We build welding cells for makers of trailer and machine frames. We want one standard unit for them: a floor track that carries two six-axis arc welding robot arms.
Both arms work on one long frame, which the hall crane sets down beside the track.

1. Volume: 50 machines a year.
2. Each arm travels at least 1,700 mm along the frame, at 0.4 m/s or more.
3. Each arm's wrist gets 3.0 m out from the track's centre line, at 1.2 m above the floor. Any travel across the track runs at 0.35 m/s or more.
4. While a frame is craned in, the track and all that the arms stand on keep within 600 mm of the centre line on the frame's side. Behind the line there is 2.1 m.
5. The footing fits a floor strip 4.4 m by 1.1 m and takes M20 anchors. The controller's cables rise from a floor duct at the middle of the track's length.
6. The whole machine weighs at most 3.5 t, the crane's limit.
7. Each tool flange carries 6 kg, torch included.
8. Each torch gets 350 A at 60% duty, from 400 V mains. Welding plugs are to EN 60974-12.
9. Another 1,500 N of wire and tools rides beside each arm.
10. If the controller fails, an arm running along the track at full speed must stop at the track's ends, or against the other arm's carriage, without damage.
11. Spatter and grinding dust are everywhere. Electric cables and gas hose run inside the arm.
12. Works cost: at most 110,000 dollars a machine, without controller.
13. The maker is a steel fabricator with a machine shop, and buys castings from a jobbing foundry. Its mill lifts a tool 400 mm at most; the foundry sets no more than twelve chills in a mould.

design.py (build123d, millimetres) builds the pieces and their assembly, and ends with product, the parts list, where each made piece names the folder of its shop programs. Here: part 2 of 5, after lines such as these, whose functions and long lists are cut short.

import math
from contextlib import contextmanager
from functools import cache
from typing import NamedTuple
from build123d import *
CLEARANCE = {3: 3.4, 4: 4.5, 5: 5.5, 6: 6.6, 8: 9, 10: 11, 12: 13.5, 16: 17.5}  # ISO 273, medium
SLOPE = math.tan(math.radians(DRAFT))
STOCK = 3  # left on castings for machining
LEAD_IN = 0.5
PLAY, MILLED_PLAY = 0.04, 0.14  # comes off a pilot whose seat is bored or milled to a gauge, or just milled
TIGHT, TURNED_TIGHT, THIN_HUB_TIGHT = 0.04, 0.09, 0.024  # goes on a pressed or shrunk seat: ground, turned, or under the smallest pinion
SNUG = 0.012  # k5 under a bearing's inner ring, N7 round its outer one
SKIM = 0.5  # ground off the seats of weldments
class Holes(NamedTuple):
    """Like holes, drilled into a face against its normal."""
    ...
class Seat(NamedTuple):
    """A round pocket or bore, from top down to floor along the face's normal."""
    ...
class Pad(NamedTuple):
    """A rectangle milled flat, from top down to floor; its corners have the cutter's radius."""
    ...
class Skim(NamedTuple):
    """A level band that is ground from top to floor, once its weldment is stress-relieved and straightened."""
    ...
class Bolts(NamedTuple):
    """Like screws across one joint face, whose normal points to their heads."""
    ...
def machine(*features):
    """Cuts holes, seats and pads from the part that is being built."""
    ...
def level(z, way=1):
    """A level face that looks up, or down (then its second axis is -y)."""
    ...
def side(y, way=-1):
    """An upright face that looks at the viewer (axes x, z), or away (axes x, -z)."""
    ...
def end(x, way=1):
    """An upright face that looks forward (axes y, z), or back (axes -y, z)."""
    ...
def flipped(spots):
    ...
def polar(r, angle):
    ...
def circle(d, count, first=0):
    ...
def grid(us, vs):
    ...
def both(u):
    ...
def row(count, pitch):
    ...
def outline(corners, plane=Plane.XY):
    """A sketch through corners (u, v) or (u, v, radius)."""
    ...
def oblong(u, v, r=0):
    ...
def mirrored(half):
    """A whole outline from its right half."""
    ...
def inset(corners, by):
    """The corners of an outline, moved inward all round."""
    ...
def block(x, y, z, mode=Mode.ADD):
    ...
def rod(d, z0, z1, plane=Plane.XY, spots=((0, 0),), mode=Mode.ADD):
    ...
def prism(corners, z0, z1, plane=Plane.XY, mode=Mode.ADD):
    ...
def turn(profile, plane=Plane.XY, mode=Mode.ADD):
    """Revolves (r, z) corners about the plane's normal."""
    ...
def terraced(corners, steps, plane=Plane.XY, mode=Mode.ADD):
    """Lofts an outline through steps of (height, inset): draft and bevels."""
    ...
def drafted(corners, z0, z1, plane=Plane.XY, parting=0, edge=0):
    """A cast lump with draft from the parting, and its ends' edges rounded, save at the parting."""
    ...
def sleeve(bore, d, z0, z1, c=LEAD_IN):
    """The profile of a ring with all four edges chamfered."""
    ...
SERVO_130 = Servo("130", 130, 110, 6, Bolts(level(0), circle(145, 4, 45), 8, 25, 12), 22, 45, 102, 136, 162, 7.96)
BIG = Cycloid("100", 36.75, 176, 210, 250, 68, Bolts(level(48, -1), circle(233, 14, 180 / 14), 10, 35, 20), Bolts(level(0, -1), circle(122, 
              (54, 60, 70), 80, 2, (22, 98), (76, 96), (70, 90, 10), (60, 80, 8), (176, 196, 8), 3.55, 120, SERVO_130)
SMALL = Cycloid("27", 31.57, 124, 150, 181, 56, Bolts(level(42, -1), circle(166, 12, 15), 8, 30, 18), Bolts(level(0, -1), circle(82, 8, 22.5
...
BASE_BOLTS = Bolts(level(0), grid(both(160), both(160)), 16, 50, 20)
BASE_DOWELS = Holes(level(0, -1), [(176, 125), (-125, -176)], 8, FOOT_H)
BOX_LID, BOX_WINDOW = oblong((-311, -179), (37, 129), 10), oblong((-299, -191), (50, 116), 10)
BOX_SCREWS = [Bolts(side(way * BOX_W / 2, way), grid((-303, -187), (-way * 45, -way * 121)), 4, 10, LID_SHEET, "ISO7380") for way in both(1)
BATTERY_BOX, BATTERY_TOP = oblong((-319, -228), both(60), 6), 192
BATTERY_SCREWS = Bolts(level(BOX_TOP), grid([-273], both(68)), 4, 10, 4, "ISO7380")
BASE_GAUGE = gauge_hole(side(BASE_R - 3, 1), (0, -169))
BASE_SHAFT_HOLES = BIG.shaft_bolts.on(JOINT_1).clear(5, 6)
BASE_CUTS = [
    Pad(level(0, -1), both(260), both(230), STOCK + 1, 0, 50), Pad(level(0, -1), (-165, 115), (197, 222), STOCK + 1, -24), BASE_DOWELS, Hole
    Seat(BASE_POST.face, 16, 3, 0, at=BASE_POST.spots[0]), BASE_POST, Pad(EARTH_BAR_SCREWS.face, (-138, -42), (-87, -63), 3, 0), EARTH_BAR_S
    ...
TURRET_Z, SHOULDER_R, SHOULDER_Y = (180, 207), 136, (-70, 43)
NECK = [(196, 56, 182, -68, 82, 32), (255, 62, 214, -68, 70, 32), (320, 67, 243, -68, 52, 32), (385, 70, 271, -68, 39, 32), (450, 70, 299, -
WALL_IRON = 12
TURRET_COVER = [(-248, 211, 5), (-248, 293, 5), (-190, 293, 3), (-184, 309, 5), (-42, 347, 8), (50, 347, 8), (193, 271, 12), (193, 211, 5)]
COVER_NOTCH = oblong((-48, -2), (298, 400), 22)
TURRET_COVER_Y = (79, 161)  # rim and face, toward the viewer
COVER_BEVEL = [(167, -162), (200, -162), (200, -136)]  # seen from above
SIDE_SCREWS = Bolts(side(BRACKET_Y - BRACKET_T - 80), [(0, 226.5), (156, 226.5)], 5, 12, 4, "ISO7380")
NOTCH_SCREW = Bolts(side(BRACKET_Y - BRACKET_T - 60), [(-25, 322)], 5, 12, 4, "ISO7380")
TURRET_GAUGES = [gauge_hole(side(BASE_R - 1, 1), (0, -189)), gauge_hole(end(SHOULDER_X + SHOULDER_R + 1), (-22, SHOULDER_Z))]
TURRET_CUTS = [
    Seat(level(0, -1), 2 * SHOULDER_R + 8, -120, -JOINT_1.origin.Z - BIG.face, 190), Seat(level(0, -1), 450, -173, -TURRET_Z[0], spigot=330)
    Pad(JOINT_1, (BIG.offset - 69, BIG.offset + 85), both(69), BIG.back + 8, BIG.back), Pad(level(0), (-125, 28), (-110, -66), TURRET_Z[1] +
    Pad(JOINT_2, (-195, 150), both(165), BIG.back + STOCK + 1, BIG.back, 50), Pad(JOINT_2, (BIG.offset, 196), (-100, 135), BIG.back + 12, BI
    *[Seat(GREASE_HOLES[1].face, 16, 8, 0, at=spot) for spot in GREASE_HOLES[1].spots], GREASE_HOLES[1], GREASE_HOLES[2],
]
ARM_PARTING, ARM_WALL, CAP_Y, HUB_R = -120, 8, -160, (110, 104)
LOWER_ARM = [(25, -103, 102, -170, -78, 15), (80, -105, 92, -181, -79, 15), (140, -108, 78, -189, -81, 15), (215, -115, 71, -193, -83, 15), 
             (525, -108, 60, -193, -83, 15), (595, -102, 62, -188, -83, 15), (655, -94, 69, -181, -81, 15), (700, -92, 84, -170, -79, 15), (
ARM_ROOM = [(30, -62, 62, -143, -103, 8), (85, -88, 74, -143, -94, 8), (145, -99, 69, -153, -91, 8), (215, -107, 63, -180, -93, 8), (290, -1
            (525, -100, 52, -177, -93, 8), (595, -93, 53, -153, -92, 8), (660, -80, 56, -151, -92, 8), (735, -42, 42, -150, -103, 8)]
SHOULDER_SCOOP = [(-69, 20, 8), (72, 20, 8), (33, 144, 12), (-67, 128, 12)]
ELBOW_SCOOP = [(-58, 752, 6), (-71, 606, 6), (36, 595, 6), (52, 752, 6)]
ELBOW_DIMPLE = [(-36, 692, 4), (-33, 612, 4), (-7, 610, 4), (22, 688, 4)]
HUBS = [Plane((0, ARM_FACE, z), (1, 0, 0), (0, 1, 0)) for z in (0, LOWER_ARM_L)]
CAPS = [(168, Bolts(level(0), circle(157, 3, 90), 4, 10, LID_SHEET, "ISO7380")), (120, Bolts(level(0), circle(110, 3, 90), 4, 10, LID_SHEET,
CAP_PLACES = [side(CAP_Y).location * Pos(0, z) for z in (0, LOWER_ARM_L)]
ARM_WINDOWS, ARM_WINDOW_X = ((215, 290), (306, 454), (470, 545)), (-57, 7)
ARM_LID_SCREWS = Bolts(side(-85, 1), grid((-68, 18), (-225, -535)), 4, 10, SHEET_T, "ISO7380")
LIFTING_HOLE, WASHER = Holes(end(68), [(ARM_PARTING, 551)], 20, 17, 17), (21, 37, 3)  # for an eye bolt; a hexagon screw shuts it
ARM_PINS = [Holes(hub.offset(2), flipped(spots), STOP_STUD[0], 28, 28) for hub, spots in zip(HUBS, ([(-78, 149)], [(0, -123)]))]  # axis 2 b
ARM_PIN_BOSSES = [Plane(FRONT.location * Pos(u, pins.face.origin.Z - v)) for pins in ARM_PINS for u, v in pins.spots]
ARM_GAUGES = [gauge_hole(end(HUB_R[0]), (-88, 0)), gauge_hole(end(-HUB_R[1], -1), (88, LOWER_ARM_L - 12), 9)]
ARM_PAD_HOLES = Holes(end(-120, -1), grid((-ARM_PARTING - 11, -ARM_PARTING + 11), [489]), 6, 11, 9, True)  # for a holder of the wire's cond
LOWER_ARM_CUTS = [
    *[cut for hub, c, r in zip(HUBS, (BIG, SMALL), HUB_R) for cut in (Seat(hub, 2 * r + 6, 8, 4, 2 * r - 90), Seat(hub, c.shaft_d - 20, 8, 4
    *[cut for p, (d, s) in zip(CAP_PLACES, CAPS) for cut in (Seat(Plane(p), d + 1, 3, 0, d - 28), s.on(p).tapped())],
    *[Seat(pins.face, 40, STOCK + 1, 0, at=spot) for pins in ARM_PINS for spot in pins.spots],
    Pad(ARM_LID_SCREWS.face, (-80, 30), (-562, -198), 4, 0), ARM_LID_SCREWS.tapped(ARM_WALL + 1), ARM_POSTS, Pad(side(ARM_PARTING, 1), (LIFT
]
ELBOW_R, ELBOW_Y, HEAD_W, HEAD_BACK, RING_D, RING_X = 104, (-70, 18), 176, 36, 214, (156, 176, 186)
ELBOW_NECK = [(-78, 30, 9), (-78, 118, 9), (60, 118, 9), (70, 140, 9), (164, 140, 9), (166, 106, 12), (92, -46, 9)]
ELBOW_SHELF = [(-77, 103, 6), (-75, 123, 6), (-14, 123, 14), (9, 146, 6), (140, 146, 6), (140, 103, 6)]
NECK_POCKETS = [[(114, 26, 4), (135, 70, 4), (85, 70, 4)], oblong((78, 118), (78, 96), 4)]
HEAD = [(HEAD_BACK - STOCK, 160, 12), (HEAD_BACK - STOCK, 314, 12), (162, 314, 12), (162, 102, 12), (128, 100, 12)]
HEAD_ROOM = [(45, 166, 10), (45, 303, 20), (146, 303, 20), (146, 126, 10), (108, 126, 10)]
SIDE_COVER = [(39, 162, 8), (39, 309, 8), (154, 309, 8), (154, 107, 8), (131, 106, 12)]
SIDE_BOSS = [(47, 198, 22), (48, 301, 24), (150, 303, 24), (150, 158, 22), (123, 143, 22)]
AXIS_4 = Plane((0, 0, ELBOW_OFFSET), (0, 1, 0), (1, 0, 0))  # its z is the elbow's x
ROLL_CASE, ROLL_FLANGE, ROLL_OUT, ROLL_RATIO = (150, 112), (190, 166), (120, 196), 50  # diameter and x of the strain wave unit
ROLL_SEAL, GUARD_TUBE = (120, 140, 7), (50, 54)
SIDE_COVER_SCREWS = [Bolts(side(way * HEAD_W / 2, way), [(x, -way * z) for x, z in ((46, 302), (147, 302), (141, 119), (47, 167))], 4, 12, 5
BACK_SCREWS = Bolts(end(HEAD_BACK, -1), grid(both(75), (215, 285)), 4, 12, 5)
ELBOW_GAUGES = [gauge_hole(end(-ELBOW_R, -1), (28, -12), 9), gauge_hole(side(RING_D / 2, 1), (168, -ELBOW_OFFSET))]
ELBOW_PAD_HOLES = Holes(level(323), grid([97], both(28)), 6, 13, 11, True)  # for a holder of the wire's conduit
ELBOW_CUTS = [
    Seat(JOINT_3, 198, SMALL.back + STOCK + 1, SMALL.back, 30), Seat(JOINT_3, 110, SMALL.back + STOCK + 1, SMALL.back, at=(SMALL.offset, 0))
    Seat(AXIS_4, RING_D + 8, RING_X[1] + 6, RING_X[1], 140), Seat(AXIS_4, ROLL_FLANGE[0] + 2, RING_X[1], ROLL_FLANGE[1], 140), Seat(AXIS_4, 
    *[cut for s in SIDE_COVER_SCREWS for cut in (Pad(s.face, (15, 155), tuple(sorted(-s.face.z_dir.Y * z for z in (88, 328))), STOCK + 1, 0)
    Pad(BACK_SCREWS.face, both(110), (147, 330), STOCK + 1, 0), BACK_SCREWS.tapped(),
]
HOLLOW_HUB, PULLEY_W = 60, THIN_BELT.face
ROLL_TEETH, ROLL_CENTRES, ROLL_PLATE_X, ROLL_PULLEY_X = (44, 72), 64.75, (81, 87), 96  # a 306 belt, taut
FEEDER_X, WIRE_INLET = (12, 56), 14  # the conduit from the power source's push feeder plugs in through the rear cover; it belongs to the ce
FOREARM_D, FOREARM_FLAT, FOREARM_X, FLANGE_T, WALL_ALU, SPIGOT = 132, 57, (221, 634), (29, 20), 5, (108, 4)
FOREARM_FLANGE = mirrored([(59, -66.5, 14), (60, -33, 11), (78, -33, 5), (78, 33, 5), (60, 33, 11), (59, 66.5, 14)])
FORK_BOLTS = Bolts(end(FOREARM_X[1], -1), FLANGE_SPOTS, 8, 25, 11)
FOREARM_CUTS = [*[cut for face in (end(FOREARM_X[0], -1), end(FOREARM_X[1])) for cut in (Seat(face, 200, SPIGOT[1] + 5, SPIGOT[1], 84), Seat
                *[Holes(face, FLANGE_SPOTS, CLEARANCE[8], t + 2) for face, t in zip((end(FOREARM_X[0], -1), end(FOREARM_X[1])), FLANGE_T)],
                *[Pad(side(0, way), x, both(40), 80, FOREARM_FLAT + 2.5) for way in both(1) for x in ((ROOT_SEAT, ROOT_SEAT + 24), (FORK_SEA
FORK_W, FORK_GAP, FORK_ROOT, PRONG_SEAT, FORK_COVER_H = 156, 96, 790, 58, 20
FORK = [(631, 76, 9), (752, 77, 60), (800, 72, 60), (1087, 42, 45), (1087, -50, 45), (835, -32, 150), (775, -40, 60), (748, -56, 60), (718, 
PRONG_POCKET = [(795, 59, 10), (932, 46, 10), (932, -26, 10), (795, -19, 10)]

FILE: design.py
FORK_CROWN = [(639, 70, 8), (748, 71, 20), (785, 55, 40), (1065, 23, 24), (1065, -27, 24), (835, -18, 150), (778, -19, 22), (750, -50, 30), (716, -70, 18), (639, -70, 8)]
FORK_COVER_SCREWS = [Bolts(side(way * FORK_W / 2, way), [(x, -way * z) for x, z in ((649, 59), (649, -59), (975, 42), (975, -31))], 4, 12, 4) for way in both(1)]
BEND_UNIT = side(-PRONG_SEAT).location * Pos(FOREARM_L, 0)  # size 17 strain wave unit
BEND_FLANGE, BEND_PILOT, BEND_OUT, BEND_RATIO, BEND_TEETH, BEND_PULLEY_Z = (79, 8), (62, 10), (38, 14), 80, (33, 36), 13
BEND_BOLTS = Bolts(level(0), circle(71, 6, 30), 4, 16, BEND_FLANGE[1])
BEND_OUT_BOLTS = Bolts(level(-BEND_OUT[1], -1), circle(27, 6, 30), 5, 20, 11)
BEND_MOTOR_AT = (692.3, 42)  # an 804 belt
BEND_MOTOR = side(-PRONG_SEAT).location * Pos(*BEND_MOTOR_AT)
BEND_MOTOR_TURN = Rot(180, 0, 0)  # its sockets in front
BEND_PLATE_SCREWS = Bolts(level(0), [(34, -32), (-12, -42)], 4, 12, 4)
TRUNNION = side(PRONG_SEAT, 1).location * Pos(FOREARM_L, 0)
TRUNNION_BOLTS = Bolts(level(0), circle(62, 4, 45), 4, 12, 4)
WRIST_BEARING = (25, 47, 12)  # 6005
FORK_POSTS = Holes(side(PRONG_SEAT, 1), [(775, -20), (945, -12)], 5, 10, 10)
FORK_GAUGE, ADAPTER_GAUGE = gauge_hole(end(1087), (54, 0), 9), gauge_hole(side(78, 1), (207, 0))
FORK_CUTS = [
    *[cut for s in FORK_COVER_SCREWS for cut in (Pad(s.face, (570, 1150), both(100), STOCK + 1, 0, 50), s.tapped())],
    Pad(FORK_BOLTS.face, both(140), both(100), STOCK + 1, 0, 50), Seat(FORK_BOLTS.face, SPIGOT[0], 0, -SPIGOT[1] - 0.5, 74, True), FORK_BOLTS.tapped(),
    Seat(Plane(BEND_UNIT), BEND_FLANGE[0] + 1, FORK_W / 2 - PRONG_SEAT, 0), Seat(Plane(BEND_UNIT), BEND_PILOT[0], 0, -11, 0, True), BEND_BOLTS.on(BEND_UNIT).tapped(10),
    Pad(Plane(BEND_MOTOR), (-26, 46), (-54, 24), FORK_W / 2 - PRONG_SEAT, 0, 10), Pad(Plane(BEND_MOTOR), (-22, 41), both(22), 0, -11, 10), BEND_PLATE_SCREWS.on(BEND_MOTOR).tapped(10),
    Seat(Plane(TRUNNION), 74, 3, 0), Seat(Plane(TRUNNION), 50, 0, -11, 0, True), TRUNNION_BOLTS.on(TRUNNION).tapped(10),
    Seat(FORK_POSTS.face, 78, 3, -11, at=(715, -15)), *[Seat(FORK_POSTS.face, 16, 3, 0, at=spot) for spot in FORK_POSTS.spots], FORK_POSTS,
]

# ---------------------------------------------------------------- wrist and torch, from the wrist centre, pointing down
WRIST_W, WRIST_GAP, WRIST_FOOT, DISC_D, CASE_TOP = 92, 56, -192, 118, -153
WRIST = [(-46, 46, 45), (46, 46, 45), (46, -15, 100), (38, -85, 200), (38, -185, 7), (-35, -185, 7), (-35, -70, 100), (-46, -22, 60)]
TWIST_AT, TWIST_TEETH, TWIST_RATIO = (-79, 19), (26, 44), 30  # a 340 belt, taut; aside, so that the torch cable passes
TWIST_PLATE_T, TWIST_SLOT, BELT_ROOF = 6, 3, -171  # the gearhead's plate slides so far each way, to fit and tension the belt
GEARHEAD, GEARHEAD_T, GEARHEAD_D = Pos(*TWIST_AT, CASE_TOP + TWIST_PLATE_T), 13, 40
TWIST_PLATE_SCREWS = Bolts(level(-TWIST_PLATE_T), grid((-22, 15), [-33.5]), 5, 16, TWIST_PLATE_T, "ISO7380")
GEARHEAD_BOLTS = Bolts(level(0), grid(both(20), both(20)), 3, 12, 7)
TWIST_COVER = (27.5, 139, 39)  # half width, height, reach of its foot
TWIST_COVER_SCREWS = Bolts(level(0), grid([-33], both(16)), 3, 6, SHEET_T)
TWIST_BEARING = (HOLLOW_HUB, 90, 13)
DISC_BOLTS = Bolts(level(WRIST_FOOT, -1), circle(104, 4, 58.5), 4, 25, 17.5)
BELT_LID_SCREWS = Bolts(level(WRIST_FOOT, -1), [(-108, -40), (-108, 10)], 3, 16, 8)
TOOL_BOLTS = Bolts(level(-WRIST_L, -1), circle(79, 4, 45), 4, 16, 9.5)
WRIST_CUTS = [
    Pad(level(0, -1), (-175, 120), both(85), -WRIST_FOOT + STOCK + 2, -WRIST_FOOT, 50), Seat(level(0, -1), GEARHEAD_D + 2 * TWIST_SLOT + 1, -BELT_ROOF, -CASE_TOP - 4, at=flipped([TWIST_AT])[0]), DISC_BOLTS.tapped(), BELT_LID_SCREWS.tapped(),
    Pad(side(0, 1), (-130, -44), (-CASE_TOP - 25, -CASE_TOP), WRIST_W / 2 + 1, -26, 16), Seat(side(0, 1), WRIST_BEARING[1] - SNUG, WRIST_W / 2, WRIST_W / 2 - WRIST_BEARING[2], 0, True),
    Seat(side(0, 1), 41, WRIST_W / 2 - WRIST_BEARING[2], WRIST_GAP / 2 - 1), Seat(side(0, 1), 38, -WRIST_GAP / 2 + 1, -PRONG_SEAT + BEND_OUT[1] + BEND_OUT_BOLTS.grip),
    Seat(FRONT, BEND_OUT[0], WRIST_W / 2, PRONG_SEAT - BEND_OUT[1], 0, True), Holes(side(BEND_OUT[1] - PRONG_SEAT), BEND_OUT_BOLTS.spots, CLEARANCE[5], BEND_OUT_BOLTS.grip + 1),
    TWIST_PLATE_SCREWS.on(GEARHEAD).tapped(),
]
WRIST_GAUGES, MOUNT_GAUGE = [gauge_hole(end(46), (36, 0)), gauge_hole(end(53), (0, -174))], gauge_hole(end(45), (0, -230))
TOOL_DOWEL = Holes(level(-WRIST_L, -1), [(-39.5, 0)], 4, 6.5)  # clocks the torch
MOUNT_END, SENSOR_END, SENSOR_PILOT = -253, -325, (30, 3)
SENSOR_PIN = Holes(level(MOUNT_END, -1), [polar(19, 180)], 4, 8)
SENSOR_BOLTS = Bolts(level(MOUNT_END), circle(38, 3), 4, 16, 8)
NECK_D, NECK_TUBE, NECK_BORE, NECK_IN, NECK_OUT, NECK_R, NECK_BEND, NECK_END, NECK_THREAD, NOZZLE_L = 20, 18, 12, 45, 20, 100, 45, 72, (14, 17), 62
GLAND, COLLET, NECK_CORD = (32, 12), (26, 22, 16), 2  # the nut's thread and height; the cone's ends and length
NECK_KEY = Holes(side(NECK_TUBE / 2, 1), [(0, -SENSOR_END - 32)], 3, 4)  # a pin that clocks the neck in the sensor's keyway
NECK_SEAL_Z = SENSOR_END + NECK_IN - 6
NECK_TIP = Pos(-NECK_R, 0, SENSOR_END - NECK_OUT) * Rot(0, NECK_BEND, 0) * Pos(NECK_R, 0, -NECK_END)

# ---------------------------------------------------------------- turned profiles (r, z)
C, TUBE_COLLAR = LEAD_IN, 10
SEAL_RING = [(63, RING_X[2]), (63, RING_X[1] + 8), (ROLL_SEAL[1] / 2, RING_X[1] + 8), (ROLL_SEAL[1] / 2, RING_X[1] + C), (ROLL_SEAL[1] / 2 + C, RING_X[1]), (RING_D / 2 - 1, RING_X[1]), (RING_D / 2, RING_X[1] + 1), (RING_D / 2, RING_X[2] - 2), (RING_D / 2 - 2, RING_X[2])]
GUARD = sleeve(GUARD_TUBE[0], GUARD_TUBE[1] + TURNED_TIGHT, ROLL_PLATE_X[0] + 2, ROLL_OUT[1])
_pilot, _journal, _seat = (50 - PLAY) / 2, (WRIST_BEARING[0] + SNUG) / 2, WRIST_W / 2 - PRONG_SEAT
TRUNNION_PROFILE = [(10.5, 2), (12.5, 4), (36 - C, 4), (36, 4 - C), (36, 0), (_pilot, 0), (_pilot, -9 + C), (_pilot - C, -9), (15, -9), (15, _seat), (_journal, _seat), (_journal, -25 + C), (_journal - C, -25), (11, -25), (10.5, -24.5)]
_race = WRIST_FOOT - TWIST_BEARING[2]
WRIST_DISC = [(45 + C, WRIST_FOOT), (DISC_D / 2 - C, WRIST_FOOT), (DISC_D / 2, WRIST_FOOT - C), (DISC_D / 2, -213), (DISC_D / 2 - 1, -214), (46, -214), (46, -208), (41, -208), (41, _race), (45 - SNUG / 2, _race), (45 - SNUG / 2, WRIST_FOOT - C)]
_hub, _socket = (HOLLOW_HUB + SNUG) / 2, SENSOR_PILOT[0] / 2
TOOL_FLANGE = [(25, BELT_ROOF - 3), (26, BELT_ROOF - 2), (_hub - C, BELT_ROOF - 2), (_hub, BELT_ROOF - 2 - C), (_hub, _race), (34, _race), (34, -208.5), (45, -208.5), (45, C - WRIST_L), (45 - C, -WRIST_L), (25 + C, -WRIST_L), (25, C - WRIST_L)]
TORCH_MOUNT = [(23, 3 - C - WRIST_L), (23 + C, 3 - WRIST_L), (_pilot - C, 3 - WRIST_L), (_pilot, 3 - C - WRIST_L), (_pilot, -WRIST_L), (45, -WRIST_L), (45, -238), (28, MOUNT_END), (_socket + C, MOUNT_END), (_socket, MOUNT_END + C), (_socket, MOUNT_END + SENSOR_BOLTS.grip), (23, MOUNT_END + SENSOR_BOLTS.grip)]
INSULATOR, LINER = 3, (1.6, 4)
NOZZLE_THREAD = Holes(level(-INSULATOR), [(0, 0)], 16, 14, 14, fine=1)
NOZZLE = sleeve(NOZZLE_THREAD.d, NECK_D, -NOZZLE_L, -INSULATOR)


def cable_tube(c):
    bore, d, collar = (size / 2 for size in c.tube)
    seat, top = collar + TIGHT / 2, c.back + 4
    return [(bore, 1.5), (bore + 1.5, 0), (seat, 0), (seat, TUBE_COLLAR - C), (seat - C, TUBE_COLLAR), (d, TUBE_COLLAR), (d, top - 2), (d - 0.7, top), (bore + 0.7, top), (bore, top - 0.7)]


# ================================================================ track
def box_tube(w, h, wall, length, *cuts):
    """A hollow section along Y, about its middle."""
    with BuildPart() as tube:
        with BuildSketch(FRONT):
            RectangleRounded(w, h, 2 * wall)
            RectangleRounded(w - 2 * wall, h - 2 * wall, wall, mode=Mode.SUBTRACT)
        extrude(amount=length / 2, both=True)
        machine(*cuts)
    return tube.part


def bar(x, y, z, *cuts):
    with BuildPart() as piece:
        block(x, y, z)
        machine(*cuts)
    return piece.part


def channel(u, floor, height, t=SHEET_T):
    """The section of a folded U; a negative height turns it over."""
    inner = floor + math.copysign(t, height)
    return [(u[0], floor + height), (u[0], floor, 2 * t), (u[1], floor, 2 * t), (u[1], floor + height), (u[1] - t, floor + height), (u[1] - t, inner, t), (u[0] + t, inner, t), (u[0] + t, floor + height)]


def socket_holes(face, sockets, t):
    return [Holes(face, [spot], SOCKETS[kind][0] + 0.4, t) for kind, spot in sockets.values()]


def make_bed_beam():
    return box_tube(*BED_BEAM, BED_WALL, BED_L - 2 * END_T, BED_POSTS)


def make_bed_tie():
    return box_tube(TUBE, TUBE, TUBE_WALL, BED_INSIDE)


def make_bed_end():
    return plate(oblong(both(BED_W / 2), BED_Z), 0, END_T, FRONT)


def make_bed_plate():
    slot = oblong((-215, TOW_X + TOW_T + 6), both(STOP_Y + 20), 25)
    hatches = [oblong(HATCH_X, (y - HATCH_L / 2, y + HATCH_L / 2), 25) for y in HATCH_Y]
    return plate(oblong(both(BED_W / 2), both(BED_L / 2)), BED_Z[1], BED_TOP, windows=[slot, *hatches], cuts=[*RAIL_SEATS, *BED_HOLES])


def make_hatch_lid():
    return plate(oblong((HATCH_X[0] - 10, HATCH_X[1] + 10), both(HATCH_L / 2 + 20), 10), BED_TOP, BED_TOP + LID_SHEET, cuts=[HATCH_SCREWS.clear()])


def make_foot():
    return plate(oblong(both(FOOT / 2), both(FOOT / 2), 4), 0, FOOT_T, cuts=[Holes(level(FOOT_T), ANCHOR_HOLES, 26, FOOT_T), LEVELLING])


def make_stop_bar():
    return bar(both(BED_INSIDE / 2), (STOP_Y, STOP_Y + STOP_BAR), (STOP_Z - STOP_BAR / 2, STOP_Z + STOP_BAR / 2), STOP_HOLE)


def make_switch_bar():
    return plate(oblong((STOP_Y - 290, STOP_Y), (STOP_Z - 18, STOP_Z + 18)), SWITCH_X, SWITCH_X + 6, end(0), cuts=[SWITCH_HOLES])


def make_socket_panel():
    face = side(PANEL_Y, 1)
    a, low, high = BED_INSIDE / 2, -45, -PANEL_Z - 55
    return plate([(-a, low), (a, low), (a, high), (-25, high, 8), (-25, -TROUGH_Z, 8), (-200, -TROUGH_Z, 8), (-200, high, 8), (-a, high)], -LID_SHEET, 0, face, cuts=[*socket_holes(face, BED_SOCKETS, LID_SHEET), BED_EARTH.clear(0, LID_SHEET)])


def make_trough():
    return plate(channel((-180, 244), TROUGH_Z, 60), -TIE_STATIONS[3] - 55, -TIE_STATIONS[2] + 55, FRONT, cuts=TROUGH_HOLES)


RACK_STRIP = ((RACK_X + 10, RACK_X + RACK_BAR[0]), (-1960, 1560), (BED_TOP, BED_TOP + STRIP_T))
RACK_SEAT = Skim(*RACK_STRIP[:2], BED_TOP + STRIP_T, RACK_Z)  # ground with the rails' seats
RACK_STRIP_HOLES = [RACK_BOLTS._replace(grip=RACK_Z - BED_TOP).on(place).clear() for place in RACKS]


def make_rack_strip():
    return bar(*RACK_STRIP, RACK_SEAT, *RACK_STRIP_HOLES)


def make_rack():
    gap, slant, deep = RACK_PITCH / 4, RACK_MODULE * math.tan(math.radians(20)), 2.25 * RACK_MODULE
    with BuildPart() as rack:
        with BuildSketch():
            Rectangle(RACK_BAR[0], RACK_L - 0.2, align=(Align.MIN, Align.CENTER))
            with Locations(*grid([0], row(RACK_TEETH + 1, RACK_PITCH))):
                Polygon((0, -gap - slant), (deep, 1.25 * slant - gap), (deep, gap - 1.25 * slant), (0, gap + slant), align=None, mode=Mode.SUBTRACT)
        extrude(amount=RACK_BAR[1])
        machine(RACK_BOLTS.clear(12))
    return rack.part


def guard(foot, height, roof):
    t = SHEET_T
    section = [(foot, 0), (foot, t), (t, t, t), (t, height, 2 * t), (-roof, height), (-roof, height - t), (0, height - t, t), (0, 0, 2 * t)]
    return plate(section, -GUARD_L / 2, GUARD_L / 2, FRONT, cuts=[GUARD_SCREWS.clear()])


def make_rail_guard():
    return guard(*RAIL_GUARD)


def make_rack_guard():
    return guard(*RACK_GUARD)


# ================================================================ carriage and cross beam
def notched(width):
    """A carriage-long plate with room for the track drive."""
    (a, b), y, deep = (DRIVE_SPAN[0] - 5, DRIVE_SPAN[1] + 5), CARRIAGE_L / 2, -BEAM_W / 2 + 2
    return [(-width / 2, -y, 3), (a, -y, 3), (a, deep, 3), (b, deep, 3), (b, -y, 3), (width / 2, -y, 3), (width / 2, y, 3), (-width / 2, y, 3)]


CARRIAGE_HOLES = [*[TRACK_GUIDE.block_bolts.on(place).clear(6) for place in TRACK_BLOCKS], OILER_SCREWS.clear()]
SADDLE_HOLES = [RISER_BOLTS.on(place).clear() for place in RISER_PLACES]
BEAM_PLATE_HOLES = [bolts.tapped(PLATE_T - SKIM) for bolts in (*map(SLIDE_GUIDE.rail_bolts.on, SLIDE_RAILS), *map(END_BOLTS.on, END_PLACES), SUPPORT_BOLTS)]
BEAM_CABLE_HOLE = Holes(end(TUBE / 2), [(sum(BEAM_X) / 2 - RISE_X, 0)], 50, TUBE)
DRIVE_PLATE_CUTS = [Seat(level(DRIVE_Z - PLATE_T, -1), SERVO_130.pilot, 0, -PLATE_T - 0.5, 0, True, (DRIVE_X, -DRIVE_Y)), GEARBOX_BOLTS.on(DRIVE).clear(8), DRIVE_POST]
DRIVE_BACK_HOLES = DRIVE_BOLTS.clear()._replace(d=10)  # play, to set the mesh to 0.05 of backlash


def make_carriage_plate():
    return plate(notched(CARRIAGE_W), CARRIAGE_Z, CARRIAGE_TOP, windows=[CABLE_WAY], cuts=[*BLOCK_SEATS, *CARRIAGE_HOLES, TOW_BOLTS.clear()])


def make_riser():
    return bar(both(RISER[0] / 2), both(CARRIAGE_L / 2), (0, RISER[1]), RISER_BOLTS.tapped())

def make_buffer_strut():
    return bar((STRUT_X - STRUT / 2, STRUT_X + STRUT / 2), STRUT_Y, (STRUT_Z - STRUT / 2, STRUT_Z + STRUT / 2), STRUT_HOLE)


def make_tow_arm():
    return plate(oblong(both(TOW_W / 2), (LOOP_Z + TOW_FOOT_Z - 10, CARRIAGE_Z)), TOW_X, TOW_X + TOW_T, end(0), cuts=[TOW_BOLTS.tapped()])


TOW_FOOT_HOLES = [MOVING_SCREWS.clear(), TOW_POST]


def make_tow_foot():
    return plate(TOW_FOOT, *both(TOW_FOOT_T / 2), cuts=TOW_FOOT_HOLES)


def make_saddle():
    return plate(notched(BED_W), SADDLE_Z, BEAM_Z, windows=[CABLE_WAY], cuts=SADDLE_HOLES)


def make_near_beam_tube():
    return box_tube(TUBE, TUBE, TUBE_WALL, BEAM_X[1] - BEAM_X[0])


def make_far_beam_tube():
    return box_tube(TUBE, TUBE, TUBE_WALL, BEAM_X[1] - BEAM_X[0], BEAM_CABLE_HOLE, BEAM_POSTS, BEAM_EARTH.tapped(TUBE_WALL))


def make_beam_tie():
    return box_tube(TUBE, TUBE, TUBE_WALL, BEAM_W - 2 * TUBE)


def make_beam_plate():
    return plate(oblong(BEAM_X, both(BEAM_W / 2), 3), BEAM_Z + TUBE, MODULE_SEAT.top, cuts=[MODULE_SEAT, *BEAM_PLATE_HOLES])


def frame_floor(bay, width):
    return plate(oblong(both((bay - TUBE) / 2), both(width / 2 - TUBE), 10), 0, FRAME_FLOOR_T)  # its corners clear the ties' welds, and vent the box


def make_beam_floor():
    return frame_floor(BEAM_TIES[1] - BEAM_TIES[0], BEAM_W)


def make_tray_arm():
    return bar(both(8), (BEAM_W / 2, TRAY_Y[1]), (TRAY_Z - 30, TRAY_Z), TRAY_SCREW.tapped())


def make_cable_tray():
    return plate(channel(TRAY_Y, TRAY_Z, 50), *TRAY_X, end(0), cuts=[*[TRAY_SCREW.on(Pos(x, 0, 0)).clear() for x in TRAY_ARMS], *TRAY_HOLES])


def make_drive_pad():
    return plate(oblong(DRIVE_SPAN, (BEAM_Z + 14, BEAM_Z + TUBE + 3), 2), -PLATE_T, 0, DRIVE_BOLTS.face, cuts=[DRIVE_BOLTS.tapped(PLATE_T)])


def make_drive_back():
    a, b = DRIVE_SPAN
    return plate([(a, DRIVE_Z + 32), (a + 28, DRIVE_Z + 32, 8), (a + 28, DRIVE_Z), (b, DRIVE_Z), (b, DRIVE_TOP, 2), (a, DRIVE_TOP, 2)], 0, PLATE_T, DRIVE_BOLTS.face, cuts=[DRIVE_BACK_HOLES])


def make_drive_plate():
    return plate(oblong(DRIVE_SPAN, (DRIVE_Y - 80, DRIVE_BACK_Y + PLATE_T), 3), DRIVE_Z - PLATE_T, DRIVE_Z, cuts=DRIVE_PLATE_CUTS)


def make_drive_cheek():
    return plate([(DRIVE_BACK_Y, DRIVE_Z), (DRIVE_BACK_Y, DRIVE_TOP), (DRIVE_BACK_Y - 25, DRIVE_TOP), (DRIVE_Y - 10, 440), (DRIVE_Y - 75, DRIVE_Z + 15), (DRIVE_Y - 75, DRIVE_Z)], *both(CHEEK_T / 2), end(0))


TRACK_PINION = (RACK_MODULE, PINION_TEETH, GEARBOX_SHAFT, RACK_Z - DRIVE_Z, RACK_Z + RACK_BAR[1] - DRIVE_Z)


def make_track_pinion():
    return spur_gear(*TRACK_PINION)


# ================================================================ cross slide and deck
MODULE_HOLES = [*[SLIDE_GUIDE.rail_bolts._replace(grip=FLOOR_T).on(Pos(0, 0, -MODULE_Z) * place).clear() for place in SLIDE_RAILS], SUPPORT_BOLTS._replace(grip=15).on(Pos(0, 0, -MODULE_Z)).clear()]
LID_HOLES = SLIDER_BOLTS._replace(grip=LID_T).clear()
ADAPTER_PLATE_HOLES = SLIDER_BOLTS.clear()._replace(depth=PLATE_T)
DECK_DOWELS = Holes(Plane(ARM), flipped(BASE_DOWELS.spots), BASE_DOWELS.d, PLATE_T - SKIM)
DECK_HOLES = [Holes(Plane(ARM), BASE_BOLTS.spots, CLEARANCE[16], PLATE_T), *[CLAMP_FOOT.on(place).tapped(PLATE_T) for place in CLAMP_PLACES]]


def make_module_body():
    return plate(MODULE_SECTION, *MODULE_X, end(0), cuts=[*SLIDE_SEATS, *MODULE_HOLES])


def make_motor_end_block():
    return bar((0, END_L), both(MODULE_W / 2), (0, MODULE_H - SHEET_T), *MOTOR_END_CUTS)


def make_far_end_block():
    return bar((0, END_L), both(MODULE_W / 2), (0, MODULE_H - SHEET_T), *FAR_END_CUTS)


def make_module_cover():
    top = MODULE_Z + MODULE_H
    with BuildPart() as cover:
        prism(channel(both(145), top, -46), *BEAM_X, end(0))
        for x in ((BEAM_X[0], MODULE_X[0] + 0.5), (MODULE_X[1] - 0.5, BEAM_X[1])):
            block(x, both(MODULE_W), (MODULE_Z, top - 14.5), Mode.SUBTRACT)
        machine(*[COVER_SCREWS.on(place).clear() for place in END_PLACES], KEY_PORT._replace(face=Plane(END_PLACES[0] * KEY_PORT.face.location)))
    return cover.part


def make_slider():
    return bar(SLIDER_X, both(SLIDER_W / 2), SLIDER_Z, *SLIDER_CUTS)


def make_nut_bracket():
    return bar(*NUT_BRACKET, *NUT_BRACKET_CUTS)


def make_slider_lid():
    return plate(oblong(SLIDER_X, both(SLIDER_W / 2), 2), SLIDER_Z[1], SLIDER_Z[1] + LID_T, cuts=[LID_HOLES])


def make_adapter_plate():
    a, b = SLIDER_X
    return plate(oblong((a + 3, b - 3), both(DECK_W / 2 - 10), 4), DECK_Z - PLATE_T, DECK_Z, windows=[oblong((a + 120, b - 120), both(110), 30)], cuts=[ADAPTER_PLATE_HOLES])


def make_near_deck_tube():
    return box_tube(TUBE, TUBE, TUBE_WALL, DECK_X[1] - DECK_X[0])


def make_far_deck_tube():
    return box_tube(TUBE, TUBE, TUBE_WALL, DECK_X[1] - DECK_X[0], DECK_POSTS, DECK_EARTH.tapped(TUBE_WALL))


def make_deck_tie():
    return box_tube(TUBE, TUBE, TUBE_WALL, DECK_W - 2 * TUBE)


def make_deck_plate():
    access = Holes(level(DECK_TOP), SLIDER_BOLTS.spots, 24, PLATE_T)  # for the driver
    return plate(oblong(DECK_X, both(DECK_W / 2), 3), DECK_TOP - PLATE_T, DECK_TOP, cuts=[ARM_SEAT, access, DECK_DOWELS, *DECK_HOLES])


def make_deck_floor():
    return frame_floor(DECK_BAY, DECK_W)


def make_slide_tow_arm():
    return plate(oblong((SLIDE_TOW_X - 32, SLIDE_TOW_X + 32), (SLIDE_LOOP_Z + TOW_FOOT_Z - 10, DECK_Z + TUBE - 15), 3), -DECK_W / 2 - SLIDE_TOW_T, -DECK_W / 2, FRONT)


WHEEL_CLAMP = (45, 35, 5, 30)  # angle: legs, wall, length


def make_wheel_clamp():
    (w, h, t, length), y = WHEEL_CLAMP, CLAMP_AXLE.face.origin.Y
    return plate([(y, 0), (y + w, 0), (y + w, t), (y + t, t), (y + t, h), (y, h)], -length / 2, length / 2, end(0), cuts=[CLAMP_FOOT.clear(), CLAMP_AXLE.clear()])


# ================================================================ the arm's castings: skin less cores less machining
def limb(rows, parting, ruled=False):
    """A smooth body along Z through rows of (z, x from, x to, y from, y to, radius), with draft from y = parting."""
    sections = []
    for z, x0, x1, y0, y1, r in rows:
        a, b = 1.2 * SLOPE * (parting - y0), 1.2 * SLOPE * (y1 - parting)
        sections.append(outline([(x0 + a, y0, r), (x1 - a, y0, r), (x1, parting), (x1 - b, y1, r), (x0 + b, y1, r), (x0, parting)], level(z)))
    with BuildPart() as body:
        loft(sections, ruled=ruled)
    return body.part


def drum(r, z0, z1, edges, parting=0):
    """The profile of a barrel with draft from the parting and rounded edges."""
    return [(0, z0), (r - (parting - z0) * SLOPE, z0, edges[0]), (r, parting), (r - (z1 - parting) * SLOPE, z1, edges[1]), (0, z1)]


def lying_disc(profile, z0, z1, plane):
    """A turned lump whose axis lies in the parting (the plane's x = 0), so that its flat ends get draft."""
    r = max(corner[0] for corner in profile) + 1
    with BuildPart() as disc:
        turn(profile, plane)
        prism(mirrored([(0, z0), (r, z0 + r * SLOPE), (r, z1 - r * SLOPE), (0, z1)]), -r, r, Plane(plane.origin, plane.x_dir, -plane.y_dir), Mode.INTERSECT)
    return disc.part


def casting(skin, cores, cuts):
    with BuildPart() as cast:
        add(skin)
        for core in cores:
            add(core, mode=Mode.SUBTRACT)
        machine(*cuts)
    return cast.part


@cache
def base_skin():
    seat = JOINT_1.origin.Z + 6
    with BuildPart() as skin:
        add(drafted(oblong(both(BASE_R + 1), both(BASE_R + 1), 34), BASE_PARTING, FOOT_H, parting=BASE_PARTING, edge=8))
        add(drafted(oblong(both(BASE_R + 1), both(BASE_R + 1), 34), -STOCK, BASE_PARTING, parting=BASE_PARTING))
        for x, y in (((-140, 90), (-199.5, -180)), ((180, 198), both(60))):  # datum pads
            add(drafted(oblong(x, y, 3), -STOCK, 22, parting=BASE_PARTING))
        turn([(0, 20), (BASE_R + 0.5, 20), (BASE_R - 2.4, 157), (BASE_R - 3.6, 159), (BASE_R - 4, BASE_H), (0, BASE_H)])
        add(drafted(oblong(BOX_X, both(BOX_W / 2 + 4), 14), BASE_PARTING, BOX_TOP + 2, parting=BASE_PARTING, edge=6))
        add(drafted(oblong((-223.5, -178), both(30), 10), BOX_TOP - 4, BASE_H - 0.5))  # boss of the stop pin
        turn([(0, seat), (102, seat, 3), (108, seat - 10, 4), (174, seat - 10, 10), (177, BASE_H + 1), (0, BASE_H + 1)], mode=Mode.SUBTRACT)
    return skin.part


@cache
def base_cores():
    roof = JOINT_1.origin.Z - BIG.shaft_bolts.grip - 2
    with BuildPart() as box:
        add(drafted(oblong((BOX_X[0] + 12, -150), both(BOX_W / 2 - 10), 8), 22, BOX_TOP - 10, parting=70, edge=5))
        rod(2 * BASE_R - 4, 0, BASE_H, mode=Mode.SUBTRACT)
        prism(BOX_WINDOW, -BOX_W / 2 - 0.5, BOX_W / 2 + 0.5, FRONT)
    with BuildPart() as core:
        turn([(0, -35), (170, -35), (172, -STOCK), (172, roof, 10), (42, roof, 4), (42, roof + 26), (40, roof + 55), (0, roof + 55)])
        prism(oblong(both(60), (22.5, roof - 1), 8), -215, -150, end(0))
        add(box.part)
    return [core.part]


def make_base():
    return casting(base_skin(), base_cores(), [*BASE_CUTS, BASE_SHAFT_HOLES, BASE_GAUGE])


@cache
def turret_skin():
    upright, shoulder, (low, high) = Plane((0, 0, 0), (0, 1, 0), (0, 0, 1)), JOINT_2.offset(-ARM_FACE), TURRET_Z
    with BuildPart() as skin:
        add(lying_disc([(0, low - 8), (BASE_R - 1, low - 8), (BASE_R - 1, high - 10), (BASE_R - 12, high + 1), (0, high + 1)], low - 6, high, upright))
        add(lying_disc([(0, 120), (SHOULDER_R, 120), (SHOULDER_R, 168, 10), (SHOULDER_R + 14, 184), (0, 184)], 123, 195, upright))
        add(drafted(oblong((-157, -110), (142, 190), 12), -36, 36, FRONT, edge=10))  # round pinion 1
        add(limb(NECK, 0))
        turn(drum(SHOULDER_R + 1, *SHOULDER_Y, (5, 12)), shoulder)
        add(drafted(oblong((SHOULDER_X - 66, SHOULDER_X + 65), (340, 470), 14), -SHOULDER_Y[1] + 0.5, 0, FRONT, edge=3))  # pad of motor 2
        terraced([(75, 333, 5), (113, 410, 5), (162, 400, 5), (147, 298, 5)], [(0, 0), (66, 1.4), (69.5, 4)], FRONT)  # rib
        terraced([(77, 334, 3), (84, 348, 3), (149, 324, 3), (145, 300, 3)], [(60, 0), (70.2, 0.4)], FRONT)  # its step
        add(drafted([(38, 409, 3), (90, 409, 3), (90, 350, 3), (38, 392, 5)], 0, 68, FRONT, edge=2))  # ledge for the backward stop pin of axis 2
        add(drafted(oblong((199, 222), (374, 410), 11), 0, 69.5, FRONT, edge=3))  # grease boss
        add(drafted(oblong((215, 250), (284, 316), 4), -25, 25, FRONT, edge=3))  # boss
        add(drafted(oblong((172, 215.5), (218, 261), 4), -20, 76, FRONT, edge=3))  # stop of axis 2: the lower arm's lug meets its nose
        add(drafted(oblong((195, 213.5), (220.5, 258.5), 4), 70, 112, FRONT, edge=3))
        add(drafted(oblong((170, 217), (low - 4, high - 2), 5), -14, 14, FRONT, edge=3))  # stop dog of axis 1
    return skin.part


@cache
def turret_cores():
    rim, skirt = SHOULDER_Y[0] - ARM_FACE, BIG.flange_d / 2 + 2 - STOCK
    with BuildPart() as first:
        turn([(0, 4), *BIG.core(12)], JOINT_1)
    with BuildPart() as second:
        turn([(0, rim - 30), (skirt - 2, rim - 30), (skirt, rim), (skirt, BIG.face - STOCK), *BIG.core(BIG.face - STOCK)], JOINT_2)
    with BuildPart() as neck:
        add(limb([(z, x0 + WALL_IRON, x1 - WALL_IRON - 1, y0 + WALL_IRON, y1 - WALL_IRON, r - 10) for z, x0, x1, y0, y1, r in NECK[:5]], 0))
        block(both(400), both(400), (0, TURRET_Z[1] + 1), Mode.SUBTRACT)
        rod(2 * SHOULDER_R + 2, -20, 200, JOINT_2, mode=Mode.SUBTRACT)
        rod(74, BIG.gears[0] - 13, 200, JOINT_2, [(BIG.offset, 0)], Mode.SUBTRACT)
        prism(oblong((50, BIG.offset + 66), both(68), 12), BIG.back - 24, 200, JOINT_2, Mode.SUBTRACT)
        turn([(0, 40), (32, 40), (32, 68), (30, 110), (0, 110)], Plane(FRONT.location * Pos(135, 252)))
    return [first.part, second.part, neck.part]


def make_turret():
    return casting(turret_skin(), turret_cores(), [*TURRET_CUTS, *TURRET_GAUGES])


@cache
def lower_arm_skin():
    middle, inner, floor = -ARM_PARTING, -ARM_FACE - 4 - STOCK, 2 - CAP_Y
    with BuildPart() as skin:
        add(limb(LOWER_ARM, ARM_PARTING))
        turn(drum(HUB_R[0], inner, 175, (3, 13), middle), FRONT)
        turn([*drum(HUB_R[1], inner, 170, (3, 0), middle)[:3], (HUB_R[1] - 0.6, 146, 10), (80, 171, 8), (0, 171)], Plane(FRONT.location * Pos(0, LOWER_ARM_L)))
        add(drafted([(55, 307, 4), (92, 294, 4), (62, 228, 4)], middle - 22, middle + 22, FRONT, middle, 3))  # stop lug
        add(drafted(oblong((-120, -100), (473, 505), 4), middle - 20, middle + 20, FRONT, middle, 3))  # pad for a dress pack
        add(drafted(oblong((-115, -95), (735, 768), 4), middle - 14, middle + 14, FRONT, middle, 3))  # zero mark
        for boss in ARM_PIN_BOSSES:
            turn([(0, inner + 2), (18, inner + 2, 2), (19, middle - 12), (0, middle - 12)], boss)
        turn([(0, -14), (21, -14), (21, 1), (0, 3)], Plane(LIFTING_HOLE.face.location * Pos(*LIFTING_HOLE.spots[0])))
        for place, (d, _), scoop in zip(CAP_PLACES, CAPS, (SHOULDER_SCOOP, ELBOW_SCOOP)):
            turn([(0, 2), (d / 2 + 1, 2), (d / 2 + 21, 42), (0, 42)], Plane(place), Mode.SUBTRACT)
            terraced(scoop, [(floor + 0.5, 0), (floor + 40, -19)], FRONT, Mode.SUBTRACT)
        terraced(ELBOW_DIMPLE, [(floor - 2.5, 2), (floor + 1.5, -2)], FRONT, Mode.SUBTRACT)
    return skin.part


@cache
def lower_arm_cores():
    with BuildPart() as core:
        add(limb(ARM_ROOM, ARM_PARTING, ruled=True))
        for hub, c, (d, _), r in zip(HUBS, (BIG, SMALL), CAPS, HUB_R):
            way, mouth, wall, lid = c.tube[2] / 2 - 2, d / 2 - 10.5, -c.shaft_bolts.grip - 3, CAP_Y - ARM_FACE
            room = [(r - 17, wall, 8), (r - 17, lid + 22, 8), (mouth, lid + 14)]
            turn([(0, 35), (way - 2, 35), (way, 7), (way, wall, 4), *room, (mouth, lid - 2), (mouth - 2, lid - 45), (0, lid - 45)], hub)
        for boss in ARM_PIN_BOSSES:
            turn([(0, 80), (21, 80), (18.5, 105, 3), (0, 105)], boss, Mode.SUBTRACT)
        for z in ARM_WINDOWS:
            terraced(oblong(ARM_WINDOW_X, z, 14), [(100, 0), (55, 2)], FRONT)
    return [core.part]


def make_lower_arm():
    return casting(lower_arm_skin(), lower_arm_cores(), [*LOWER_ARM_CUTS, *ARM_PINS, ARM_PAD_HOLES, *ARM_GAUGES])


@cache
def elbow_skin():
    with BuildPart() as skin:
        turn(drum(ELBOW_R, *ELBOW_Y, (4, 8)), side(0, 1))
        add(drafted(ELBOW_NECK, -ELBOW_Y[1] + 0.5, 67, FRONT, edge=7))
        add(drafted(ELBOW_SHELF, -48, 69, FRONT, edge=4))
        add(drafted(HEAD, -HEAD_W / 2 - STOCK, HEAD_W / 2 + STOCK, FRONT, edge=7))
        add(lying_disc([(0, 150), (RING_D / 2, 150), (RING_D / 2, 185), (0, 185)], RING_X[0] - 1, RING_X[1] + 5, AXIS_4))
        add(drafted(oblong((82, 160), (300, 323), 5), -42, 42, FRONT, edge=3))  # pad for a dress pack
        add(drafted([(114, 310, 5), (114, 337, 5), (152, 337, 8), (168, 324, 5), (168, 310, 5)], -22, 22, FRONT, edge=3))
        add(drafted([(-90, 50, 4), (-122, 26, 10), (-95, 2, 4)], -12, 69, FRONT, edge=3))  # backward stop lug of axis 3; forward, the pin meets the neck's slanted edge
        for pocket in NECK_POCKETS:  # they leave a block under the head, and two ribs behind it
            terraced(pocket, [(32, 1), (72, 0)], FRONT, Mode.SUBTRACT)
    return skin.part


@cache
def elbow_cores():
    rim, skirt = ELBOW_Y[0] - ARM_FACE, SMALL.flange_d / 2 + 2 - STOCK
    with BuildPart() as gears:
        turn([(0, rim - 30), (skirt - 2, rim - 30), (skirt, rim), (skirt, SMALL.face - STOCK), *SMALL.core(SMALL.face - STOCK)], JOINT_3)
    with BuildPart() as head:
        add(drafted(HEAD_ROOM, -HEAD_W / 2 + 8, HEAD_W / 2 - 8, FRONT, edge=5))
        add(drafted(inset(SIDE_BOSS, 12), -HEAD_W / 2 - 30, HEAD_W / 2 + 30, FRONT))
        turn([(0, 120), (ROLL_CASE[0] / 2 - STOCK, 120), (ROLL_CASE[0] / 2 - STOCK, 215), (0, 222)], AXIS_4)
        add(drafted(oblong((-5, 70), (160, 292), 8), -66, 66, FRONT, edge=6))
        add(drafted(oblong((-45, 125), (121, 200), 6), -41, 35, FRONT, edge=3))  # channel of motor 4
    return [gears.part, head.part]


def make_elbow():
    return casting(elbow_skin(), elbow_cores(), [*ELBOW_CUTS, ELBOW_PAD_HOLES, *ELBOW_GAUGES])


@cache
def forearm_skin():
    (x0, x1), r, over = FOREARM_X, FOREARM_D / 2, SPIGOT[1] + 4
    with BuildPart() as skin:
        rod(FOREARM_D, x0, x1, end(0))
        prism(mirrored([(FOREARM_FLAT - 2, -r - 1), (FOREARM_FLAT + 1, 0), (FOREARM_FLAT - 2, r + 1)]), x0, x1, end(0), Mode.INTERSECT)
        for a, b in ((x0 - over, x0 + FLANGE_T[0] + 1), (x1 - FLANGE_T[1] - 1, x1 + over)):
            with BuildPart():
                prism(FOREARM_FLANGE, a, b, end(0))
                add(drafted(oblong((a, b), both(77.9)), -r - 2, r + 2), mode=Mode.INTERSECT)
        for u, v in grid(both(1), both(1)):  # gussets
            loft([outline([(u * 20, v * 20), (u * y, v * 20), (u * (y - 2), v * z, e), (u * 20, v * z)], end(x)) for x, y, z, e in ((x0 + 25, 56.5, 65, 12), (x0 + 84, 55.5, 53, 8))])
    return skin.part


@cache
def forearm_cores():
    (x0, x1), r, neck = FOREARM_X, FOREARM_D / 2 - WALL_ALU, SPIGOT[0] / 2 - 8
    with BuildPart() as core:
        turn([(0, x0 - 65), (neck, x0 - 60), (neck, x0 + 12), (r, x0 + 40), (r, x1 - 34), (neck, x1 - 10), (neck, x1 + 60), (0, x1 + 65)], end(0))
        block((0, 2 * x1), both(FOREARM_FLAT - WALL_ALU), both(r + 1), Mode.INTERSECT)
    return [core.part]

def make_forearm():
    return casting(forearm_skin(), forearm_cores(), FOREARM_CUTS)


@cache
def fork_skin():
    half, pocket = FORK_W / 2 + STOCK, [(max(x, 660), z, r or 0) for x, z, r in inset(FORK, 9)]
    pocket = [(x, z, max(r, 8)) for x, z, r in pocket]
    with BuildPart() as skin:
        add(drafted(FORK, -half, half, FRONT))
        for way in both(1):
            terraced(pocket, [(way * (PRONG_SEAT + 2), 0.8), (way * (half + 1), 0)], FRONT, Mode.SUBTRACT)
            terraced(PRONG_POCKET, [(way * (PRONG_SEAT - 4), 4), (way * (PRONG_SEAT + 3), 0)], FRONT, Mode.SUBTRACT)
            for spot in FORK_COVER_SCREWS[0].spots[2:]:
                turn([(0, way * PRONG_SEAT), (7.6, way * PRONG_SEAT), (7, way * half), (0, way * half)], Plane(FRONT.location * Pos(*spot)))
    return skin.part


@cache
def fork_cores():
    with BuildPart() as core:
        add(drafted(oblong((FORK_ROOT - 1, 1130), (-85, 110), 20), -FORK_GAP / 2, FORK_GAP / 2, FRONT, edge=14))
        add(drafted([(646, 68, 8), (781, 66, 8), (781, -30, 8), (715, -68, 12), (646, -68, 8)], -FORK_GAP / 2, FORK_GAP / 2, FRONT, edge=3))
        turn([(0, 575), (40, 580), (40, 660), (27, 760), (27, 800), (0, 800)], end(0))
    return [core.part]


def make_fork():
    return casting(fork_skin(), fork_cores(), [*FORK_CUTS, FORK_GAUGE])


@cache
def wrist_skin():
    half, sole = WRIST_W / 2, WRIST_FOOT - STOCK - 1
    with BuildPart() as skin:
        add(drafted(WRIST, -half, half, FRONT, edge=5))
        add(drafted(oblong((-18, 25), (30, 53), 6), -half + 4, half - 4, FRONT, edge=3))  # zero mark
        add(lying_disc([(0, sole - 1), (DISC_D / 2, sole - 1), (DISC_D / 2, -186), (48, -168), (44, -162), (0, -162)], sole, -160, Plane((0, 0, 0), (0, 1, 0), (0, 0, 1))))
        add(drafted(oblong((-115, -30), (sole - 1, CASE_TOP + STOCK), 5), -half - 1, 23, FRONT, edge=4))  # belt case
        add(drafted(oblong((36, 53), (-190, -168), 4), -12, 12, FRONT, edge=3))  # boss of the gauge hole
        for way in both(1):
            terraced(oblong(both(17), (-160, -52), 6), [(way * (half - 4), 4), (way * (half + 1), -1)], FRONT, Mode.SUBTRACT)
    return skin.part


@cache
def wrist_cores():
    with BuildPart() as core:
        add(drafted([(-75, 85, 8), (75, 85, 8), (75, -166, 8), (-40, -166, 8), (-40, -135, 8), (-75, -120, 8)], -WRIST_GAP / 2, WRIST_GAP / 2, FRONT, edge=4))
        add(drafted(oblong((-25, 28), (-152, -40), 10), -WRIST_GAP / 2 - 7.5, WRIST_GAP / 2 + 7.5, FRONT, edge=4))  # lightens the cheeks
        rod(52, -180, -150)
        for slid in both(TWIST_SLOT):
            extrude(belt_hull(39 + slid / 10, 23.6, (TWIST_AT[0] + slid, TWIST_AT[1]), level(BELT_ROOF)), -50)
    return [core.part]


def make_wrist_body():
    return casting(wrist_skin(), wrist_cores(), [*WRIST_CUTS, *WRIST_GAUGES])


# ================================================================ covers
@cache
def turret_cover_skin():
    rim, face = TURRET_COVER_Y
    with BuildPart() as skin:
        add(drafted(TURRET_COVER, rim - STOCK, face, FRONT, edge=2.5))
        terraced(COVER_NOTCH, [(face - 20, 1), (face + 1, 0)], FRONT, Mode.SUBTRACT)
        prism(COVER_BEVEL, 200, 300, mode=Mode.SUBTRACT)
    return skin.part


@cache
def turret_cover_cores():
    rim, face = TURRET_COVER_Y
    with BuildPart() as core:
        add(drafted([(x, z, max(r, 6)) for x, z, r in inset(TURRET_COVER, 6)], rim - 30, face - 5.5, FRONT, rim - STOCK, 3))
        terraced(COVER_NOTCH, [(face - 25.5, -4), (face, -5)], FRONT, Mode.SUBTRACT)
        prism(inset(COVER_BEVEL, -5), 200, 300, mode=Mode.SUBTRACT)
    return [core.part]


TURRET_COVER_CUTS = [Pad(side(-TURRET_COVER_Y[0], 1), (-310, 255), (-375, -185), 2 * STOCK, 0, 50), SIDE_SCREWS.clear(2, 1), NOTCH_SCREW.clear(2, 1)]


def make_turret_cover():
    return casting(turret_cover_skin(), turret_cover_cores(), TURRET_COVER_CUTS)


def fork_cover_layers(way, wall):
    """Rim, shoulder and crown. way: 1 toward the viewer, -1 away."""
    rim, base = FORK_W / 2, [(max(x, FOREARM_X[1] + 1), z, r) for x, z, r in inset(FORK, 1.7)]
    layers = [(base, 0.6, rim - 25)] * bool(wall) + [(base, 0, rim - STOCK), (base, 0.3, rim + 9 - wall / 2), (FORK_CROWN, -wall / 3, rim + FORK_COVER_H - wall)]
    return [outline([(x, z, max(r, 3)) for x, z, r in inset(c, by + wall)], FRONT.offset(way * h)) for c, by, h in layers]


@cache
def fork_cover_skin(way):
    top = FORK_W / 2 + FORK_COVER_H
    with BuildPart() as skin:
        loft(fork_cover_layers(way, 0), ruled=True)
        prism([(926, -way * (top + 0.1)), (927, -way * (top - 1)), (1100, -way * (top - 1)), (1100, -way * (top + 1))], -80, 80, mode=Mode.SUBTRACT)  # crease
    return skin.part


@cache
def fork_cover_cores(way):
    with BuildPart() as core:
        loft(fork_cover_layers(way, 4.2), ruled=True)
        for x, z in FORK_COVER_SCREWS[0].spots:  # bosses
            boss = oblong((x - (7.5 if x > FORK_ROOT else 30), x + 7.5), sorted((z - math.copysign(7.5, z), z + math.copysign(30, z))), 7)
            prism(boss, *sorted((way * (FORK_W / 2 - STOCK), way * FORK_W)), FRONT, Mode.SUBTRACT)
    return [core.part]


def fork_cover_cuts(way):
    return [Pad(side(-way * FORK_W / 2, way), (570, 1150), both(105), 2 * STOCK, 0, 50), FORK_COVER_SCREWS[way < 0].clear(FORK_COVER_H - 3)]


def make_belt_cover():
    return casting(fork_cover_skin(1), fork_cover_cores(1), fork_cover_cuts(1))


def make_cable_cover():
    return casting(fork_cover_skin(-1), fork_cover_cores(-1), fork_cover_cuts(-1))


def make_near_elbow_cover():
    seat = HEAD_W / 2
    with BuildPart() as cover:
        terraced(SIDE_COVER, [(seat, 0), (seat + 4, 0), (seat + 5, 1)], FRONT)
        terraced(SIDE_BOSS, [(seat + 5, 1), (seat + 8, 5), (seat + 20, 12), (seat + 23, 17)], FRONT)
        terraced(SIDE_BOSS, [(seat, 9), (seat + 8, 9), (seat + 19.5, 16)], FRONT, Mode.SUBTRACT)
        machine(SIDE_COVER_SCREWS[0].clear(6))
    return cover.part


def make_far_elbow_cover():
    with BuildPart() as cover:
        add(make_near_elbow_cover())
        mirror(about=Plane.XZ, mode=Mode.REPLACE)
    return cover.part


def make_rear_elbow_cover():
    back, edge = 6, oblong(both(HEAD_W / 2 - 1), (148, 313), 17)
    with BuildPart() as room:
        prism(inset(edge, 2.5), back + 2.5, HEAD_BACK, end(0))
        fillet(room.edges().group_by(Axis.X)[0], 11.5)
        for y, z in BACK_SCREWS.spots:
            prism(oblong(sorted((y - math.copysign(6.5, y), 2 * y)), (z - 6.5, z + 6.5), 6), back, HEAD_BACK, end(0), Mode.SUBTRACT)
    with BuildPart() as cover:
        prism(edge, back, HEAD_BACK, end(0))
        fillet(cover.edges().group_by(Axis.X)[0], 14)
        add(room.part, mode=Mode.SUBTRACT)
        prism(oblong((-32, 42), (130, 187), 4), 0, HEAD_BACK, end(0), Mode.SUBTRACT)  # round motor 4
        rod(WIRE_INLET + 2, 0, HEAD_BACK, AXIS_4, mode=Mode.SUBTRACT)
        prism(oblong((50, 95), (130, 166), 4), 0, HEAD_BACK, end(0), Mode.SUBTRACT)  # the harness's way in
        for y, z in BACK_SCREWS.spots:
            prism(oblong(sorted((y - math.copysign(4.2, y), 2 * y)), (z - 4.2, z + 4.2), 4), 0, HEAD_BACK - BACK_SCREWS.grip, end(0), Mode.SUBTRACT)
        machine(BACK_SCREWS.clear())
    return cover.part


def make_battery_cover():
    with BuildPart() as cover:
        prism(BATTERY_BOX, BOX_TOP, BATTERY_TOP)
        chamfer(cover.edges().group_by(Axis.Z)[-1], 2)
        for x, y in BATTERY_SCREWS.spots:
            prism(oblong((x - 8, x + 8), (y - 10, y + 10), 5), BOX_TOP, BOX_TOP + BATTERY_SCREWS.grip)
        prism(inset(BATTERY_BOX, 2.5), BOX_TOP, BATTERY_TOP - 3, mode=Mode.SUBTRACT)
        machine(BATTERY_SCREWS.clear())
    return cover.part


def wrist_motor_shield():
    """A spatter shield, folded from one sheet; it is open toward the wrist, for the motor's sealed plugs."""
    (a, top, foot), t = TWIST_COVER, SHEET_T
    with BuildPart() as cover:
        prism([(v, u, *r) for u, v, *r in channel(both(a), -a, 2 * a)], 3 * t, top - 3 * t)
        prism([(-foot, 0), (t - a, 0, 2 * t), (t - a, top - t, t), (20, top - t), (20, top), (-a, top, 2 * t), (-a, t, t), (-foot, t)], *both(a - 3 * t), FRONT)
        for way in both(1):
            block((3 * t - a, a), sorted((way * (a - t), way * a)), (0.5, top))
    return cover.part


def make_wrist_motor_cover():
    with BuildPart() as cover:
        add(wrist_motor_shield())
        machine(TWIST_COVER_SCREWS.clear())
    return cover.part


def cap(d, screws, hole=0):
    with BuildPart() as lid:
        rod(d, 0, screws.grip)
        if hole:
            rod(hole, 0, screws.grip, mode=Mode.SUBTRACT)
        machine(screws.clear())
    return lid.part


def make_shoulder_cap():
    return cap(*CAPS[0])


def make_elbow_cap():
    return cap(*CAPS[1], hole=25)


def plate(corners, z0, z1, plane=Plane.XY, windows=(), cuts=()):
    """A flat piece: an outline, windows through it, and what is drilled or milled."""
    with BuildPart() as flat:
        prism(corners, z0, z1, plane)
        for window in windows:
            prism(window, z0, z1, plane, Mode.SUBTRACT)
        machine(*cuts)
    return flat.part


def make_arm_lid():
    return plate(oblong((-78, 28), (-560, -200), 10), 0, SHEET_T, ARM_LID_SCREWS.face, cuts=[ARM_LID_SCREWS.clear()])


def make_box_lid():
    return plate(BOX_LID, 0, LID_SHEET, BOX_SCREWS[0].face, cuts=[BOX_SCREWS[0].clear()])


def make_socket_plate():
    face = BOX_SCREWS[1].face
    return plate([(x, -z, r) for x, z, r in BOX_LID], 0, LID_SHEET, face, cuts=[BOX_SCREWS[1].clear(), *socket_holes(face.offset(LID_SHEET), ARM_SOCKETS, LID_SHEET)])
